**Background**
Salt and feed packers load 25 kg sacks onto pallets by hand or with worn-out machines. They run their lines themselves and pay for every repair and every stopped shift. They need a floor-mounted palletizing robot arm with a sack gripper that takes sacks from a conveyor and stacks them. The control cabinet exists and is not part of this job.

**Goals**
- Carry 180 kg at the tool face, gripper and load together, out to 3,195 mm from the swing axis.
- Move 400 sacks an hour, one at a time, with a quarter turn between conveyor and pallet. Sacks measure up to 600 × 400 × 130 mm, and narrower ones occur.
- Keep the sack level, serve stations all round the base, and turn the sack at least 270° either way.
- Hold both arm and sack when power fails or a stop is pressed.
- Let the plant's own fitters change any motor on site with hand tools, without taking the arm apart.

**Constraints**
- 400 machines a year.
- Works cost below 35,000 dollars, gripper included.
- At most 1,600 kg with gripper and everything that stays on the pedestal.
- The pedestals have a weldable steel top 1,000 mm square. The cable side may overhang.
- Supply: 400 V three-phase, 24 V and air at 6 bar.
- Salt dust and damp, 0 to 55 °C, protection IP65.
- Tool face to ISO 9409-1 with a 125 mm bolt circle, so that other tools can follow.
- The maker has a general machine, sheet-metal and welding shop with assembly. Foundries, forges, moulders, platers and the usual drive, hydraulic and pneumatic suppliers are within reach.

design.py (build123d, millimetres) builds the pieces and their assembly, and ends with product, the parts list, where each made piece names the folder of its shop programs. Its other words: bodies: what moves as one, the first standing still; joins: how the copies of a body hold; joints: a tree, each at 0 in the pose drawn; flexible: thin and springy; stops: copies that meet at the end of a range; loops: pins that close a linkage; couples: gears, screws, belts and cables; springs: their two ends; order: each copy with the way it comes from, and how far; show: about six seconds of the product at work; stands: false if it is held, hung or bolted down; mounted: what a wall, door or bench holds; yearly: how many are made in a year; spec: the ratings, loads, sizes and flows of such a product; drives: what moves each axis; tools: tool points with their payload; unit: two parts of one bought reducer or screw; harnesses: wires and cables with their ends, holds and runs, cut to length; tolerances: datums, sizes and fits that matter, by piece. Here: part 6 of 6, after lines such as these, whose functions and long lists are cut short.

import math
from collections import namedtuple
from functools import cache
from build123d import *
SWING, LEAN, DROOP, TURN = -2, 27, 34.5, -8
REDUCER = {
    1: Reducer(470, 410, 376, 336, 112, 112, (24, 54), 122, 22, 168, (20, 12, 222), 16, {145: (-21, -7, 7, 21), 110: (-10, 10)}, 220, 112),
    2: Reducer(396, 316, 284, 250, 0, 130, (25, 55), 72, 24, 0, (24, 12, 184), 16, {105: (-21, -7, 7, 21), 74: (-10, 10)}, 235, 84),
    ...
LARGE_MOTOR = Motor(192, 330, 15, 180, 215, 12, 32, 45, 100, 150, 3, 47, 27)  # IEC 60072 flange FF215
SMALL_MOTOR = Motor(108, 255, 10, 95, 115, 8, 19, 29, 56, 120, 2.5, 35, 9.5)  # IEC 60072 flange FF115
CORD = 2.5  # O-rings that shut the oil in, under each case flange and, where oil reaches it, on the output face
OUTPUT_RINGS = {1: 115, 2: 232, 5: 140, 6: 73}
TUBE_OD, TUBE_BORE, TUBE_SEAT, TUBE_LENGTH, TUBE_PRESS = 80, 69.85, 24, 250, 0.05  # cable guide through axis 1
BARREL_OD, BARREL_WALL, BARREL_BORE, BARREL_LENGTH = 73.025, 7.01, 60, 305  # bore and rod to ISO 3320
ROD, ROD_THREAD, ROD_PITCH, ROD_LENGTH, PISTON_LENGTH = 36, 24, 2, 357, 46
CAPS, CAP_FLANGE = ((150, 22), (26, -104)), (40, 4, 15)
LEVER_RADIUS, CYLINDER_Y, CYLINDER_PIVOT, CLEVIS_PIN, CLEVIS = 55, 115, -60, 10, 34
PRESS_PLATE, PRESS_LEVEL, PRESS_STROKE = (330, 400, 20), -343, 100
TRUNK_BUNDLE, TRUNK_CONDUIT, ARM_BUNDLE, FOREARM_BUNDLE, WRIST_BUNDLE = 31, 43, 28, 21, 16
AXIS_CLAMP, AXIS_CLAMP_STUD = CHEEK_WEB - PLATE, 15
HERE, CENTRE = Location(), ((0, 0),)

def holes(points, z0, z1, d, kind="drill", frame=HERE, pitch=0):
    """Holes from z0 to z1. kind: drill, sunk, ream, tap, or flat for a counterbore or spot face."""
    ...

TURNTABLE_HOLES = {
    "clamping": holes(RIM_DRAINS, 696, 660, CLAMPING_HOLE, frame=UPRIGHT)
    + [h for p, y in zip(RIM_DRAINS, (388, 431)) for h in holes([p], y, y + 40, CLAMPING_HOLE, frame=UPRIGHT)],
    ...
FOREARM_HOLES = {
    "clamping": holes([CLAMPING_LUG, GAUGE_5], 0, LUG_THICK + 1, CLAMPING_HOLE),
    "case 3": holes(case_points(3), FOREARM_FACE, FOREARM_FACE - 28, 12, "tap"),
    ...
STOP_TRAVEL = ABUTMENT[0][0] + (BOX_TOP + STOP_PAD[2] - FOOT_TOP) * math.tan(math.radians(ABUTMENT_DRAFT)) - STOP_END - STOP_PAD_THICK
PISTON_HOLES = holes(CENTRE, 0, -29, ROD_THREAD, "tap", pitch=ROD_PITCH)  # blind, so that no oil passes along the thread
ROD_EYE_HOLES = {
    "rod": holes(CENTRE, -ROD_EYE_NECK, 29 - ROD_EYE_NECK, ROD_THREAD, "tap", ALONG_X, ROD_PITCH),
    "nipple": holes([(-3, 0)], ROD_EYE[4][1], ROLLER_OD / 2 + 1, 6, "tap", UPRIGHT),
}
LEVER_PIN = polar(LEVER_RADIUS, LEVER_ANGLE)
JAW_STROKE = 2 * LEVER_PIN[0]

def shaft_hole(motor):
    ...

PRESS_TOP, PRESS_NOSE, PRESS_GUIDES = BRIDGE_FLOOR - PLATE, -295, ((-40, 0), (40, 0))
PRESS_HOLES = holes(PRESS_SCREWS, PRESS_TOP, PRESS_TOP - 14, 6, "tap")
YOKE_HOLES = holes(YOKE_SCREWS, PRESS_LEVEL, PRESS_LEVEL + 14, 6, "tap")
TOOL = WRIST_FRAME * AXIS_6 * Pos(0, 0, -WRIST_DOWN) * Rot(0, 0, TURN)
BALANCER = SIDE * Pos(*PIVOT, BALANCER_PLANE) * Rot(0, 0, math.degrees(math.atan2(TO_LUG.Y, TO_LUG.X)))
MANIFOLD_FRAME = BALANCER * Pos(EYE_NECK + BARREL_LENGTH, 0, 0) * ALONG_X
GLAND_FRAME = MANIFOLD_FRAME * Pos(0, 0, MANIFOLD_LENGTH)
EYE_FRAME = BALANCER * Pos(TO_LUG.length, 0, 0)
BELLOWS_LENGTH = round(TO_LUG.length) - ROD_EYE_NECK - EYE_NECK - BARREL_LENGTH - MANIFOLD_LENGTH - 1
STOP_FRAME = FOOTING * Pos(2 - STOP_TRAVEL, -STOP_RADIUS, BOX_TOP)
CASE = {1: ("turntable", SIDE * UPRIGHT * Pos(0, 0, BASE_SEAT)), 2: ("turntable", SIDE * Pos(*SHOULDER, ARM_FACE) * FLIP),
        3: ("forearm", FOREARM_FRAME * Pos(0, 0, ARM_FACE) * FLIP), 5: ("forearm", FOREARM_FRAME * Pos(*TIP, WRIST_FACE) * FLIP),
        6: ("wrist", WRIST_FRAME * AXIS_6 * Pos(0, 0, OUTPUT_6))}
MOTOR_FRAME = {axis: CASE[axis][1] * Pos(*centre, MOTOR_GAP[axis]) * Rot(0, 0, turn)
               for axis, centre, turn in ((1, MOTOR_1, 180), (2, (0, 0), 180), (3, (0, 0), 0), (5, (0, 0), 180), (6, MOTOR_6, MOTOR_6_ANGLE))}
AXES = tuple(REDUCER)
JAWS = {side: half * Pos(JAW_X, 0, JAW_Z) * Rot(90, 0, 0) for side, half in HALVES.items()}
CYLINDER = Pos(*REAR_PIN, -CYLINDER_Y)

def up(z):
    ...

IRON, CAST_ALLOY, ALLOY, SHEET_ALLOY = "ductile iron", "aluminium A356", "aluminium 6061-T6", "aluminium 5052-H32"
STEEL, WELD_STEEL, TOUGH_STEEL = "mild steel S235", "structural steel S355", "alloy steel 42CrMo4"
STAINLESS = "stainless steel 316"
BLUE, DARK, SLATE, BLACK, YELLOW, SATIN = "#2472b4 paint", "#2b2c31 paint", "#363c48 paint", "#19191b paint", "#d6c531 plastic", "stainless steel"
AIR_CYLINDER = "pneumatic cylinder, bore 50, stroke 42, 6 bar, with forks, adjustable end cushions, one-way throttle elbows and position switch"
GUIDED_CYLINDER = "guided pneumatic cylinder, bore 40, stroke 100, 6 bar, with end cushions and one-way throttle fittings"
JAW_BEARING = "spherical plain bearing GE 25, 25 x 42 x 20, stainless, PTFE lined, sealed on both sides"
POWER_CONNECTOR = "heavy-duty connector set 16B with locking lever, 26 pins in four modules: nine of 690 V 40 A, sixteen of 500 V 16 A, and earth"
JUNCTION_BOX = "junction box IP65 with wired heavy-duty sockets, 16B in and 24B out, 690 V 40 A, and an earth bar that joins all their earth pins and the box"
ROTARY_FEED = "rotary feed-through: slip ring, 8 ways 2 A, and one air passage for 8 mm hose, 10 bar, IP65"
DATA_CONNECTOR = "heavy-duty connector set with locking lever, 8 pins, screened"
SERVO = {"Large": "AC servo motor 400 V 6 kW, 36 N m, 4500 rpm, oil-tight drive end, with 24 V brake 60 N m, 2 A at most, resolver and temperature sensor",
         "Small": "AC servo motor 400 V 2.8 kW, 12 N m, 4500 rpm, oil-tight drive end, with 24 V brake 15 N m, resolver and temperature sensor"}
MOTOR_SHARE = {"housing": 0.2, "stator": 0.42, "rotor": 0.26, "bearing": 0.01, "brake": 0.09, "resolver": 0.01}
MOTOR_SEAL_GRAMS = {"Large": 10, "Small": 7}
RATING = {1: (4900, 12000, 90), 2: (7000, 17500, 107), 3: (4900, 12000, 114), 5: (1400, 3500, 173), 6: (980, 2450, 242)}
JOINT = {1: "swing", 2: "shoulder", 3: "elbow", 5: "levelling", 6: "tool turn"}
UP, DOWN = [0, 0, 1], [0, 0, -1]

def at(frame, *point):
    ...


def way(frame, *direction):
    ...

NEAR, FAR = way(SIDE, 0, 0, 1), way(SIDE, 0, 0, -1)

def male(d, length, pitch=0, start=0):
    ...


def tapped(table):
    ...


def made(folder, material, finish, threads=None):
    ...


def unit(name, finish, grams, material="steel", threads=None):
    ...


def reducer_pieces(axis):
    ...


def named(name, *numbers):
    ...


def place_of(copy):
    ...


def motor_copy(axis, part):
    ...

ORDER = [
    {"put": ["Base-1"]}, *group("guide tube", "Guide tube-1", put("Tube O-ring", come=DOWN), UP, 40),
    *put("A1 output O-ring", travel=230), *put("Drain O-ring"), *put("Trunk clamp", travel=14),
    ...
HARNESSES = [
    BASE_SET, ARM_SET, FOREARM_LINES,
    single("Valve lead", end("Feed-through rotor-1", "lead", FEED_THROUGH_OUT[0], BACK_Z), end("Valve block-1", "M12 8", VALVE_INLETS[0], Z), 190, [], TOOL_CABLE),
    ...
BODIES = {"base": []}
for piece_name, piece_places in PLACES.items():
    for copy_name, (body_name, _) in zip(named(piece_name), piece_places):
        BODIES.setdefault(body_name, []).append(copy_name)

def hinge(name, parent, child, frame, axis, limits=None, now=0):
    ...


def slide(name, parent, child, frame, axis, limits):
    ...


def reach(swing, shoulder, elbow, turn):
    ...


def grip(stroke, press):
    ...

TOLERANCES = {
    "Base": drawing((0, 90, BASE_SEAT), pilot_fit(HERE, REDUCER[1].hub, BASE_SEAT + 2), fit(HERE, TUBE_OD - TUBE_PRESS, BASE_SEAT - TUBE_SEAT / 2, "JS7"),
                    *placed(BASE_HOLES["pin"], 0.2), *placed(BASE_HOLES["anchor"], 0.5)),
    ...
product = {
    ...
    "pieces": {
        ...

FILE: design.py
        "Foot gasket": made("foot_gasket", "foam", "black rubber"),
        "Turntable": made("turntable", IRON, BLUE, tapped(TURNTABLE_HOLES["post"])),
        "Lower arm": made("lower_arm", IRON, BLUE),
        "Pilot spigot": made("pilot_spigot", "steel C45", "blackened steel"),
        "Forearm": made("forearm", CAST_ALLOY, BLUE, tapped(FOREARM_HOLES["post"])),
        "Wrist housing": made("wrist_housing", CAST_ALLOY, BLUE),
        "Motor flange": made("motor_flange", CAST_ALLOY, BLUE),
        "Guide tube": made("guide_tube", "steel C45", "zinc steel"),
        "Wrist liner": made("wrist_liner", "steel C45", "zinc steel"),
        "Tool flange": made("tool_flange", TOUGH_STEEL, "blackened steel"),
        "Stop plate": made("stop_plate", WELD_STEEL, DARK),
        "Trailing stop": made("trailing_stop", WELD_STEEL, "zinc steel"),
        "Crush tube": made("crush_tube", STEEL, "zinc steel"),
        "Stop pad": made("stop_pad", "rubber NBR", "black rubber"),
        "Stop cap": made("stop_cap", WELD_STEEL, "blackened steel"),
        "Stop dog": made("stop_dog", TOUGH_STEEL, BLUE),
        "Buffer pin": made("buffer_pin", TOUGH_STEEL, "blackened steel"),
        "Connector panel": made("connector_panel", STEEL, SLATE),
        "Panel gasket": made("panel_gasket", "foam", "black rubber"),
        "Box shelf": made("box_shelf", STEEL, BLACK),
        "Converter box": made("converter_box", ALLOY, "aluminium"),
        "Lid gasket": made("lid_gasket", "rubber NBR", "black rubber"),
        "Converter lid": made("converter_lid", SHEET_ALLOY, "aluminium"),
        "Converter board": made("converter_board", "FR4", "green plastic"),
        "Cable post": made("cable_post", "free-cutting steel 11SMnPb30", "zinc steel", male(12, 18)),
        "Port cover": made("port_cover", STEEL, BLUE),
        "Port gasket": made("port_gasket", "rubber NBR", "black rubber"),
        "Side bracket": made("side_bracket", WELD_STEEL, BLACK),
        "Tail bracket": made("tail_bracket", WELD_STEEL, BLACK),
        "Interface bracket": made("interface_bracket", STEEL, BLACK),
        "Trunk bracket": made("trunk_bracket", STEEL, BLACK),
        "Trunk riser": made("trunk_riser", STEEL, BLACK),
        "Wrist bracket": made("wrist_bracket", WELD_STEEL, BLACK),
        "Pivot pin": made("pivot_pin", "bearing steel 100Cr6", "blackened steel"),
        "Lug pin": made("lug_pin", "bearing steel 100Cr6", "blackened steel"),
        "Lug sleeve": made("lug_sleeve", TOUGH_STEEL, "blackened steel"),
        "Pin shim": made("pin_shim", STEEL, "zinc steel"),
        "Pivot cover": made("pivot_cover", STEEL, BLACK),
        "Keeper plate": made("keeper_plate", STEEL, "zinc steel"),
        "Rear eye": made("rear_eye", "cast steel", BLACK),
        "Barrel": made("barrel", WELD_STEEL, BLACK),
        "Manifold": made("manifold", "cast steel", BLACK),
        "Rod gland": made("rod_gland", IRON, "steel"),
        "Piston": made("piston", IRON, "steel", tapped(PISTON_HOLES)),
        "Piston rod": made("piston_rod", TOUGH_STEEL, "chrome", male(ROD_THREAD, 26, 2) + male(ROD_THREAD, -26, 2, ROD_LENGTH)),
        "Rod eye": made("rod_eye", "steel C45", "blackened steel", tapped(ROD_EYE_HOLES["rod"])),
        "Adapter plate": made("adapter_plate", ALLOY, "aluminium"),
        "Spacer bar": made("spacer_bar", ALLOY, "aluminium"),
        "Cross beam": made("cross_beam", STAINLESS, SATIN),
        "Beam sleeve": made("beam_sleeve", STAINLESS, SATIN),
        "End plate": made("end_plate", STAINLESS, SATIN),
        "Bridge": made("bridge", STAINLESS, SATIN),
        "Width rod": made("width_rod", STAINLESS, SATIN),
        "Clamp block": made("clamp_block", ALLOY, "aluminium"),
        "Carriage plate": made("carriage_plate", STAINLESS, SATIN),
        "Hanger": made("hanger", STAINLESS, SATIN),
        "Cylinder bracket": made("cylinder_bracket", STAINLESS, SATIN),
        "Side plate": made("side_plate", STAINLESS, SATIN),
        "Bearing cup": made("bearing_cup", ALLOY, "aluminium"),
        "Jaw shaft": made("jaw_shaft", STAINLESS, SATIN),
        "Jaw lever": made("jaw_lever", ALLOY, "aluminium"),
        "Spacer ring": made("spacer_ring", STAINLESS, SATIN),
        "Locating ring": made("locating_ring", STAINLESS, SATIN),
        "Jaw arm": made("jaw_arm", ALLOY, "aluminium"),
        "Finger bar": made("finger_bar", STAINLESS, SATIN),
        "Finger": made("finger", STAINLESS, SATIN),
        "Press plate": made("press_plate", STAINLESS, SATIN),
        "Earth screw": {"bought": "ISO4762 M8x12"},
        "A1 output screw": {"bought": "ISO4762 M16x55"},
        "A1 case screw": {"bought": "ISO4762 M12x50"},
        "A2 case screw": {"bought": "ISO4762 M12x50"},
        "A2 output screw": {"bought": "ISO4762 M16x160"},
        "A2 cover screw": {"bought": "ISO4762 M10x40"},
        "A3 case screw": {"bought": "ISO4762 M12x50"},
        "A3 output screw": {"bought": "ISO4762 M12x55", "finish": BLUE},
        "A5 case screw": {"bought": "ISO4762 M8x120"},
        "A5 output screw": {"bought": "ISO4762 M12x100"},
        "A6 case screw": {"bought": "ISO4762 M8x60"},
        "A6 output screw": {"bought": "ISO4762 M8x20"},
        "Input gear screw": {"bought": "ISO4762 M8x16"},
        "Large flange screw": {"bought": "ISO4762 M12x35"},
        "Small flange screw": {"bought": "ISO4762 M8x25"},
        "Stop plate screw": {"bought": "ISO4762 M12x25"},
        "Stop cap screw": {"bought": "ISO10642 M6x20"},
        "Stop dog screw": {"bought": "ISO4762 M12x55"},
        "Panel screw": {"bought": "ISO4762 M6x16", "finish": "zinc steel"},
        "Connector screw": {"bought": "ISO4762 M4x8", "finish": "zinc steel"},
        "Shelf screw": {"bought": "ISO4762 M8x20"},
        "Converter box screw": {"bought": "ISO4762 M5x12"},
        "Board screw": {"bought": "ISO4762 M3x12"},
        "Lid screw": {"bought": "ISO4762 M4x10"},
        "Junction box screw": {"bought": "ISO4762 M6x16"},
        "Port cover screw": {"bought": "ISO4762 M6x20"},
        "Feed-through screw": {"bought": "ISO4762 M6x20"},
        "Bracket screw": {"bought": "ISO4762 M8x20", "finish": "zinc steel"},
        "Hose clamp screw": {"bought": "ISO4762 M8x20"},
        "Trunk screw, thread lock": {"bought": "ISO4762 M8x16"},
        "Pivot screw": {"bought": "ISO4762 M10x25"},
        "Keeper screw": {"bought": "ISO4762 M8x20", "finish": "zinc steel"},
        "Lug screw": {"bought": "ISO4762 M8x130", "finish": "zinc steel"},
        "Gland screw": {"bought": "ISO4762 M8x35"},
        "Adapter screw": {"bought": "ISO4762 M10x30", "finish": SATIN},
        "Frame screw": {"bought": "ISO4762 M8x90", "finish": SATIN},
        "Width rod screw": {"bought": "ISO4762 M10x25", "finish": SATIN},
        "Pinch screw": {"bought": "ISO4762 M8x40", "finish": SATIN},
        "Carriage screw": {"bought": "ISO4762 M8x20", "finish": SATIN},
        "Side plate screw": {"bought": "ISO4762 M8x12", "finish": SATIN},
        "Cup screw": {"bought": "ISO4762 M5x25", "finish": SATIN},
        "Shaft screw": {"bought": "ISO4762 M8x20", "finish": SATIN},
        "Bar screw": {"bought": "ISO4762 M8x40", "finish": SATIN},
        "Press cylinder screw": {"bought": "ISO4762 M6x16", "finish": SATIN},
        "Valve block screw": {"bought": "ISO4762 M5x12", "finish": SATIN},
        "Press plate screw": {"bought": "ISO7380 M6x12", "finish": SATIN},
        "Lever set screw": {"bought": "ISO4026 M8x12", "finish": SATIN},
        "Bar set screw": {"bought": "ISO4026 M8x12", "finish": SATIN},
        "Anchor bolt": {"bought": "ISO4017 M24x60"},
        "Anchor washer": {"bought": "ISO7089 M24"},
        "Junction box nut": {"bought": "ISO4032 M6"},
        "Hose clamp nut": {"bought": "ISO4032 M8"},
        "Trunk clamp nut": {"bought": "ISO4032 M8"},
        "Frame nut": {"bought": "ISO4032 M8", "finish": SATIN},
        "Dowel": {"bought": "ISO2338 10x20"},
        "Locating pin": unit("locating pin, round, shank 20 s6, head 19.9 with tapered tip, hardened", "blackened steel", 120),
        "Diamond pin": unit("locating pin, flattened, shank 20 s6, head 19.9 with tapered tip, hardened", "blackened steel", 100),
        "Pin clip": {"bought": "DIN6799 8"},
        "Shaft bearing": unit(JAW_BEARING, SATIN, 62, STAINLESS),
        "Shaft bearing ball": unit(JAW_BEARING, SATIN, 58, STAINLESS),
        "Large flange O-ring": {"bought": "ORING 180x3"},
        "Small flange O-ring": {"bought": "ORING 95x2.5"},
        "Bore O-ring": {"bought": "ORING 55x3"},
        "Tube O-ring": {"bought": "ORING 77x2"},
        "Drain O-ring": {"bought": "ORING 12x2.5"},
        "A2 cover O-ring": {"bought": "ORING 311x3"},
        "Grease nipple": unit("flush grease nipple DIN 3405 A M6", "zinc steel", 2, threads=male(6, 6)),
        "Shaft washer": unit("shaft end washer 8.4 x 44 x 4, stainless", SATIN, 46, STAINLESS),
        "A5 case washer": unit("heavy washer DIN 7349 8.4 x 21 x 4, 300 HV", "zinc steel", 9),
        "Thrust washer": unit("support washer DIN 988 40 x 50 x 2, hardened", "blackened steel", 11),
        "Board spacer": unit("spacer sleeve 3.2 x 6 x 6", "brass", 1, "brass C360"),
        "Panel spacer": unit("spacer sleeve 6.4 x 10 x 3", "zinc steel", 1),
        "Arm key": unit("parallel key DIN 6885 A 8 x 7 x 16, stainless", SATIN, 6, STAINLESS),
        "Lever key": unit("parallel key DIN 6885 A 8 x 7 x 28, stainless", SATIN, 12, STAINLESS),
        "Clevis pin": unit("clevis pin 10 x 38 with groove, hardened and chromed", "chrome", 28),
        "Lever bush": unit("wrapped plain bush ISO 3547, 10 x 12 x 15, stainless, PTFE lined", SATIN, 4, STAINLESS),
        "Eye bearing": unit("full-complement roller bearing NNF 5008, 40 x 68 x 38, sealed on both sides, with grease groove", "steel", 560),
        "Tube seal": unit("shaft seal DIN 3760 AS 80 x 100 x 10 FKM", "black rubber", 45, "rubber FKM"),
        "Liner seal": unit("shaft seal DIN 3760 AS 68 x 85 x 10 FKM", "black rubber", 35, "rubber FKM"),
        "V-ring": unit("V-ring seal VA 80, FKM", "black rubber", 15, "rubber FKM"),
        "Tube boot": unit(f"cable boot {TUBE_OD} / {TRUNK_BUNDLE} with sealing lip, NBR", "black rubber", 40, "rubber NBR"),
        "Boot clip": unit("worm-drive hose clip DIN 3017, 70 to 90", "zinc steel", 26),
        "Piston seal": unit("hydraulic piston seal, U-ring 60 x 50 x 7.3, polyurethane, 400 bar", "blue rubber", 6, "TPU"),
        "Rod seal": unit("hydraulic rod seal, U-ring 36 x 44 x 5.6, polyurethane, 400 bar", "blue rubber", 3, "TPU"),
        "Rod wiper": unit("rod wiper seal ISO 6195 A 36 x 44 x 5, polyurethane", "blue rubber", 3, "TPU"),
        "Piston guide": unit("guide band 9.5 x 1.5 for a 60 bore, PTFE with bronze, scarf cut", "brown plastic", 8, "PTFE") | {"flexible": True},
        "Rod guide": unit("guide band 9.5 x 1.5 for a 36 rod, PTFE with bronze, scarf cut", "brown plastic", 5, "PTFE") | {"flexible": True},
        "Oil plug": unit("magnetic screw plug DIN 908 M16x1.5 with sealing ring", "zinc steel", 28, threads=male(16, 11, 1.5)),
        "Drain plug": unit("magnetic screw plug DIN 908 M10x1 with sealing ring", "zinc steel", 8, threads=male(10, 8, 1)),
        "Manifold plug": unit("screw plug DIN 908 M10x1 with sealing ring, 400 bar", "zinc steel", 8, threads=male(10, 8, 1)),
        "Stop buffer": unit("polyurethane buffer cap 46 x 40 for a 36 mm pin", "grey rubber", 36, "TPU"),
        "Zeroing cartridge": unit("gauge cartridge M8 for zeroing, with sprung pin, reach 54", "zinc steel", 20, threads=male(8, 10)),
        "Long zeroing cartridge": unit("gauge cartridge M8 for zeroing, with sprung pin, reach 98", "zinc steel", 30, threads=male(8, 10)),
        "Zeroing notch": unit("reference notch M8 for a gauge cartridge, hardened", "zinc steel", 14, threads=male(8, 10)),
        "Accumulator": unit("diaphragm accumulator 0.95 l, 300 bar, nitrogen, M18x1.5", BLACK, 3600, threads=male(18, 14, 1.5)),
        "Pressure gauge": unit("pressure gauge 63, 0 to 315 bar, M12x1.5", "#d8d8d4 paint", 260, STAINLESS, male(12, 12, 1.5)),
        "Filling valve": unit("test and filling coupling with cap, 400 bar, M12x1.5", YELLOW, 70, threads=male(12, 12, 1.5)),
        "Bursting disc": unit("bursting disc plug M12x1.5, opens at 270 bar within 5 %", SATIN, 35, STAINLESS, male(12, 12, 1.5)),
        "Accumulator seal": unit("bonded seal for M18, 18.7 x 26 x 1.5, steel with NBR lip, 400 bar", "zinc steel", 2),
        "Port seal": unit("bonded seal for M12, 12.7 x 19 x 1.5, steel with NBR lip, 400 bar", "zinc steel", 1),
        "Breather": unit("one-way vent valve, M10x1 taper with sealant, opens outward at 0.3 bar, 150 l/min, vacuum tight", SATIN, 9, STAINLESS, male(10, 5.5, 1)),
        "Bellows": unit("rod bellows 36 / 92 with three filter vents, NBR", "black rubber", 150, "rubber NBR"),
        "Bellows clip": unit("worm-drive hose clip DIN 3017, 80 to 100", "blackened steel", 28),
        "Rod clip": unit("worm-drive hose clip DIN 3017, 32 to 50", "blackened steel", 18),
        "Blanking plug": unit("blanking plug M25x1.5", "grey plastic", 8, "PA6", male(25, 6, 1.5)),
        "Port cap": unit("screw cap M25x1.5", YELLOW, 10, "HDPE", male(25, 6, 1.5)),
        "Cap flange": unit("square panel flange M25x1.5 with sealing ring", "zinc steel", 30, "zinc", tapped(holes(CENTRE, 0, CAP_FLANGE[1], 25, "tap", pitch=1.5))),
        "Connector flange": unit("square panel flange M20x1.5 with sealing ring", "zinc steel", 34, "zinc", tapped(holes(CENTRE, 0, CAP_FLANGE[1], 20, "tap", pitch=1.5))),
        "Small blanking plug": unit("blanking plug M16x1.5", "grey plastic", 3, "PA6", male(16, 6, 1.5)),
        "Vent plug": unit("pressure equalising plug M16x1.5 with membrane, IP68", "grey plastic", 3, "PA6", male(16, 6, 1.5)),
        "Power socket": unit(POWER_CONNECTOR, "aluminium", 320, "aluminium A380"),
        "Power plug": unit(POWER_CONNECTOR, "aluminium", 430, "aluminium A380"),
        "Data socket": unit(DATA_CONNECTOR, "aluminium", 130, "aluminium A380"),
        "Data plug": unit(DATA_CONNECTOR, "aluminium", 150, "aluminium A380"),
        "Bus port cover": unit("bulkhead housing with hinged cover, empty", "dark grey plastic", 40, "PA6"),
        "Tool connector": unit("M23 bulkhead connector with angled plug, 8 pins", "zinc steel", 190, "zinc", male(20, 14, 1.5)),
        "Air inlet": unit("bulkhead elbow fitting M20x1.5 for 8 mm hose", "zinc steel", 110, "zinc", male(20, 14, 1.5)),
        "Junction box": unit(JUNCTION_BOX, BLACK, 1900, "aluminium A380"),
        "Box gland": unit("EMC cable gland M12x1.5 with screen contact spring, nickel-plated brass", "zinc steel", 14, "brass C360", male(12, 6.4, 1.5)),
        "Arm gland": unit("split cable grommet with strain relief, 28 in a 40 hole", "black rubber", 35, "rubber EPDM"),
        "Forearm gland": unit("split cable grommet with strain relief, 21 in a 40 hole", "black rubber", 40, "rubber EPDM"),
        "Tail grommet": unit("open grommet, 78 in an 84 hole", "black rubber", 18, "rubber EPDM"),
        "Interface socket": unit("M12 bulkhead connector, 8 pins, screened, M16x1.5", "zinc steel", 40, "brass C360", male(16, 12, 1.5)),
        "Interface union": unit("push-in bulkhead union for 8 mm hose, M16x1.5", "zinc steel", 35, "brass C360", male(16, 12, 1.5)),
        "Interface nut": unit("lock nut M16x1.5", "zinc steel", 4, "brass C360", tapped(holes(CENTRE, 0, 4, 16, "tap", pitch=1.5))),
        "Trunk clamp": unit(f"lined cable clamp {TRUNK_BUNDLE} on a long M8 stud", "zinc steel", 220, threads=male(8, 11)),
        "Axis clamp": unit(f"lined cable clamp {TRUNK_BUNDLE} with cable star, on M8 stud", "zinc steel", 160, threads=male(8, AXIS_CLAMP_STUD)),
        "Conduit clamp": unit(f"conduit clamp {TRUNK_CONDUIT} with cable star, on M8 stud", BLACK, 180, threads=male(8, AXIS_CLAMP_STUD)),
        "Arm harness clamp": unit("lined cable clamp 28 on M8 stud", "zinc steel", 80, threads=male(8, 11)),
        "Wrist harness clamp": unit("lined cable clamp 16 on M8 stud", "zinc steel", 65, threads=male(8, 11)),
        "Hose clamp": unit("conduit clamp 68, two-piece", "black plastic", 150, "PA6"),
        "Hose guide": unit("conduit guide ring 86", "dark grey plastic", 60, "PA6"),
        "Air cylinder": unit(AIR_CYLINDER, "aluminium", 750, ALLOY),
        "Air cylinder rod": unit(AIR_CYLINDER, SATIN, 420, STAINLESS),
        "Press cylinder": unit(GUIDED_CYLINDER, "aluminium", 2100, ALLOY, tapped(PRESS_HOLES)),
        "Press cylinder yoke": unit(GUIDED_CYLINDER, SATIN, 1400, STAINLESS, tapped(YOKE_HOLES)),
        "Valve block": unit("valve terminal, three 5/2 solenoid valves 24 V 1 W with spring return, non-return inlet, silencers, two sensor inputs, IP65", "dark grey plastic", 700, ALLOY),
        "Feed-through": unit(ROTARY_FEED, BLACK, 350, ALLOY),
        "Feed-through rotor": unit(ROTARY_FEED, "aluminium", 300, ALLOY),
        **{f"A{axis} case O-ring": {"bought": f"ORING {gear.body}x{CORD}"} for axis, gear in REDUCER.items()},
        **{f"A{axis} output O-ring": {"bought": f"ORING {bore}x{CORD}"} for axis, bore in OUTPUT_RINGS.items()},
        **{name: piece for axis in AXES for name, piece in reducer_pieces(axis).items()},
        **{f"{size} motor {part}": unit(SERVO[size], {"housing": BLACK, "stator": "copper"}.get(part, "steel"), round(1000 * motor.kg * share),
                                        threads=tapped(shaft_hole(motor)) if part == "rotor" else None)
           for size, motor in (("Large", LARGE_MOTOR), ("Small", SMALL_MOTOR)) for part, share in MOTOR_SHARE.items()},
        **{f"{size} motor shaft seal": unit(SERVO[size], "black rubber", grams, "rubber FKM") for size, grams in MOTOR_SEAL_GRAMS.items()},
    },
    "bodies": BODIES,
    "joins": [
        ["Rear eye-1", "Barrel-1", "weld"], ["Barrel-1", "Manifold-1", "weld"],  # MAG fillets all round
        *[["Bridge-1", f"Cross beam-{k}", "weld"] for k in (1, 2)],  # the gripper's frame and carriages are TIG welded
        *[[f"End plate-{k}", f"Cross beam-{(k + 1) // 2}", "weld"] for k in (1, 2, 3, 4)],
        *[[f"Hanger-{k}", f"Carriage plate-{(k + 1) // 2}", "weld"] for k in (1, 2, 3, 4)],
        *[[f"Cylinder bracket-{k}", f"Carriage plate-{k}", "weld"] for k in (1, 2)],
        *[[f"Clamp block-{k}", f"Width rod-{(k + 1) // 2}", "clamp"] for k in (1, 2, 3, 4)],
        ["Bellows clip-1", "Bellows-1", "clamp"], ["Bellows-1", "Rod gland-1", "press"],  # it is the clip that presses the collar on
        ["Boot clip-1", "Tube boot-1", "clamp"],
        ["Tube seal-1", "Turntable-1", "press"], ["Liner seal-1", "Wrist housing-1", "press"], ["Pivot pin-1", "Turntable-1", "press"],
        ["Guide tube-1", "Base-1", "press"], ["Wrist liner-1", "Tool flange-1", "press"],
        ["V-ring-1", "Guide tube-1", "press"], ["Tube boot-1", "Guide tube-1", "press"], ["Piston seal-1", "Piston-1", "press"],  # these are stretched onto their seats
        ["Eye bearing-1", "Rear eye-1", "press"], ["Eye bearing-2", "Rear eye-1", "press"], ["Eye bearing-3", "Rod eye-1", "press"],
        *[[f"{name}-{k}", "Lower arm-1", "press"] for name in ("Pilot spigot", "Dowel") for k in (1, 2)],
        *[[bush, lever, "press"] for bush, lever in zip(named("Lever bush"), named("Jaw lever"))],
        ["Dowel-3", "Wrist housing-1", "press"], ["Dowel-4", "Tool flange-1", "press"],
        ["Buffer pin-1", "Turntable-1", "press"], ["Buffer pin-2", "Turntable-1", "press"], ["Buffer pin-3", "Forearm-1", "press"],
        *[[cap, pin, "press"] for cap, pin in zip(named("Stop buffer"), named("Buffer pin"))],
        *[join for k in (1, 2) for join in (["Crush tube-1", f"Trailing stop-{k}", "weld"], [f"Stop pad-{k}", f"Trailing stop-{k}", "glue"])],
        *[[copy, "Base plate-1", "press"] for copy in ("Locating pin-1", "Diamond pin-1")],
    ],
    "joints": [
        # the ranges are the controller's; the stops of axes 1 to 3 stand one to three degrees beyond them
        hinge("swing", "base", "turntable", CASE[1][1], UP, (-185, 185), SWING - 90),
        hinge("shoulder", "turntable", "lower arm", CASE[2][1], FAR, (-140, -5), LEAN - 90),
        hinge("elbow", "lower arm", "forearm", CASE[3][1], FAR, (0, 155), 90 - LEAN + DROOP),
        hinge("levelling", "forearm", "wrist", CASE[5][1], FAR, (-105, 30), -DROOP),  # the controller keeps the flange level
        hinge("tool turn", "wrist", "gripper", CASE[6][1], UP, (-350, 350), TURN),
        *[hinge(f"motor {axis}", CASE[axis][0], f"rotor {axis}", MOTOR_FRAME[axis], UP if REDUCER[axis].bore else FAR) for axis in AXES],
        slide("trailing stop", "base", "trailing stop", STOP_FRAME, [1, 0, 0], [-2, 2 * STOP_TRAVEL - 2]),
        hinge("balancer pivot", "turntable", "balancer", BALANCER, NEAR),
        slide("balancer stroke", "balancer", "balancer rod", GLAND_FRAME, way(BALANCER, 1, 0, 0), [-35, 195]),
        *[joint for side, frame in JAWS.items() for joint in (
            hinge(f"{side} cylinder pivot", "gripper", f"{side} cylinder", frame * CYLINDER, way(frame, 0, 0, 1)),
            slide(f"{side} stroke", f"{side} cylinder", f"{side} piston", frame * CYLINDER * Pos(150, 0, 0), way(frame, -1, 0, 0), [0, JAW_STROKE]),
            hinge(f"{side} jaw", "gripper", f"{side} jaw", frame, way(frame, 0, 0, 1)))],
        slide("press", "gripper", "press", TOOL * up(PRESS_NOSE), DOWN, [0, PRESS_STROKE]),
    ],
    "loops": [
        {"between": ["balancer rod", "lower arm"], "at": at(EYE_FRAME), "axis": NEAR},
        *[{"between": [f"{side} piston", f"{side} jaw"], "at": at(frame, *LEVER_PIN, -CYLINDER_Y), "axis": way(frame, 0, 0, 1)} for side, frame in JAWS.items()],
    ],
    "stops": [
        *[{"joint": "trailing stop", "at": end, "between": [f"Stop pad-{k}", "Base-1"]} for k, end in enumerate((-2, 2 * STOP_TRAVEL - 2), 1)],
        *[{"joint": f"{side} stroke", "at": end, "between": [f"Air cylinder rod-{k}", f"Air cylinder-{k}"]} for k, side in enumerate(JAWS, 1) for end in (0, JAW_STROKE)],
        *[{"joint": "press", "at": end, "between": ["Press cylinder yoke-1", "Press cylinder-1"]} for end in (0, PRESS_STROKE)],
    ],
    "couples": [{"follows": f"motor {axis}", "drive": JOINT[axis], "ratio": REDUCER[axis].ratio, "between": [f"A{axis} input gear-1", f"A{axis} {'centre' if REDUCER[axis].bore else 'crank'} gear-1"], "unit": True}
                for axis in AXES],
    # the bellows, which the rod clip clamps to the rod, stretches and gives no force; the balancer's spring is the gas in its accumulators
    "springs": [{"copy": "Bellows-1", "from": ["balancer", at(GLAND_FRAME, 0, 0, 2)], "to": ["balancer rod", at(GLAND_FRAME, 0, 0, BELLOWS_LENGTH)]}],
    # the shoulder stays within its rating by the counterbalancer
    "drives": [
        *[{"joint": JOINT[axis], "by": [motor_copy(axis, "motor stator"), motor_copy(axis, "motor rotor")], "rated": rated, "peak": peak, "speed": speed, "brake": True}
          for axis, (rated, peak, speed) in RATING.items()],
        *[{"joint": f"{side} stroke", "by": [f"Air cylinder-{k}", f"Air cylinder rod-{k}"], "rated": 1050, "peak": 1170, "speed": 150} for k, side in enumerate(JAWS, 1)],
        {"joint": "press", "by": ["Press cylinder-1", "Press cylinder yoke-1"], "rated": 630, "peak": 750, "speed": 300},
    ],
    "tools": [{"on": "Tool flange-1", "at": at(TOOL), "payload_kg": 180}],  # gripper and sack together
    "harnesses": HARNESSES,
    "tolerances": TOLERANCES,
    "order": ORDER,  # weldments are welded and coated, and gears and balancer filled, between these steps
    "show": [
        {"move": grip(0, 40), "seconds": 0.3},
        {"move": reach(0, -22, -6, 0), "seconds": 0.8},
        {"move": reach(100, -12, 18, 90), "seconds": 1.6},
        {"move": reach(100, 8, 10, 90), "seconds": 0.7},
        {"move": grip(42, 0), "seconds": 0.5},
        {"move": reach(100, -25, 5, 90), "seconds": 0.7},
        {"move": reach(0, 0, 0, 0), "seconds": 1.6},
        {"move": grip(0, 0), "seconds": 0.5},
    ],
    "stands": False,
    "mounted": ["Base plate-1"],
    # 1093 kg for the robot, and estimates of 85 kg for the gripper and 190 kg for the base plate
    "spec": {"grams": 1368000, "volts": 400, "ip": 65, "ambient": 55, "celsius": [0, 55], "mates": [["Tool flange-1", "PCD 125"]],
             "loads": [{"in": "Barrel-1", "bar": 300}],
             "flows": [{"of": "hydraulic oil", "bar": 300, "in": at(MANIFOLD_FRAME, (ROD + BARREL_BORE) / 4, 0, -40), "out": at(place_of(copy), 0, 0, 10), "bore": 8}
                       for copy in named("Accumulator")]},
}
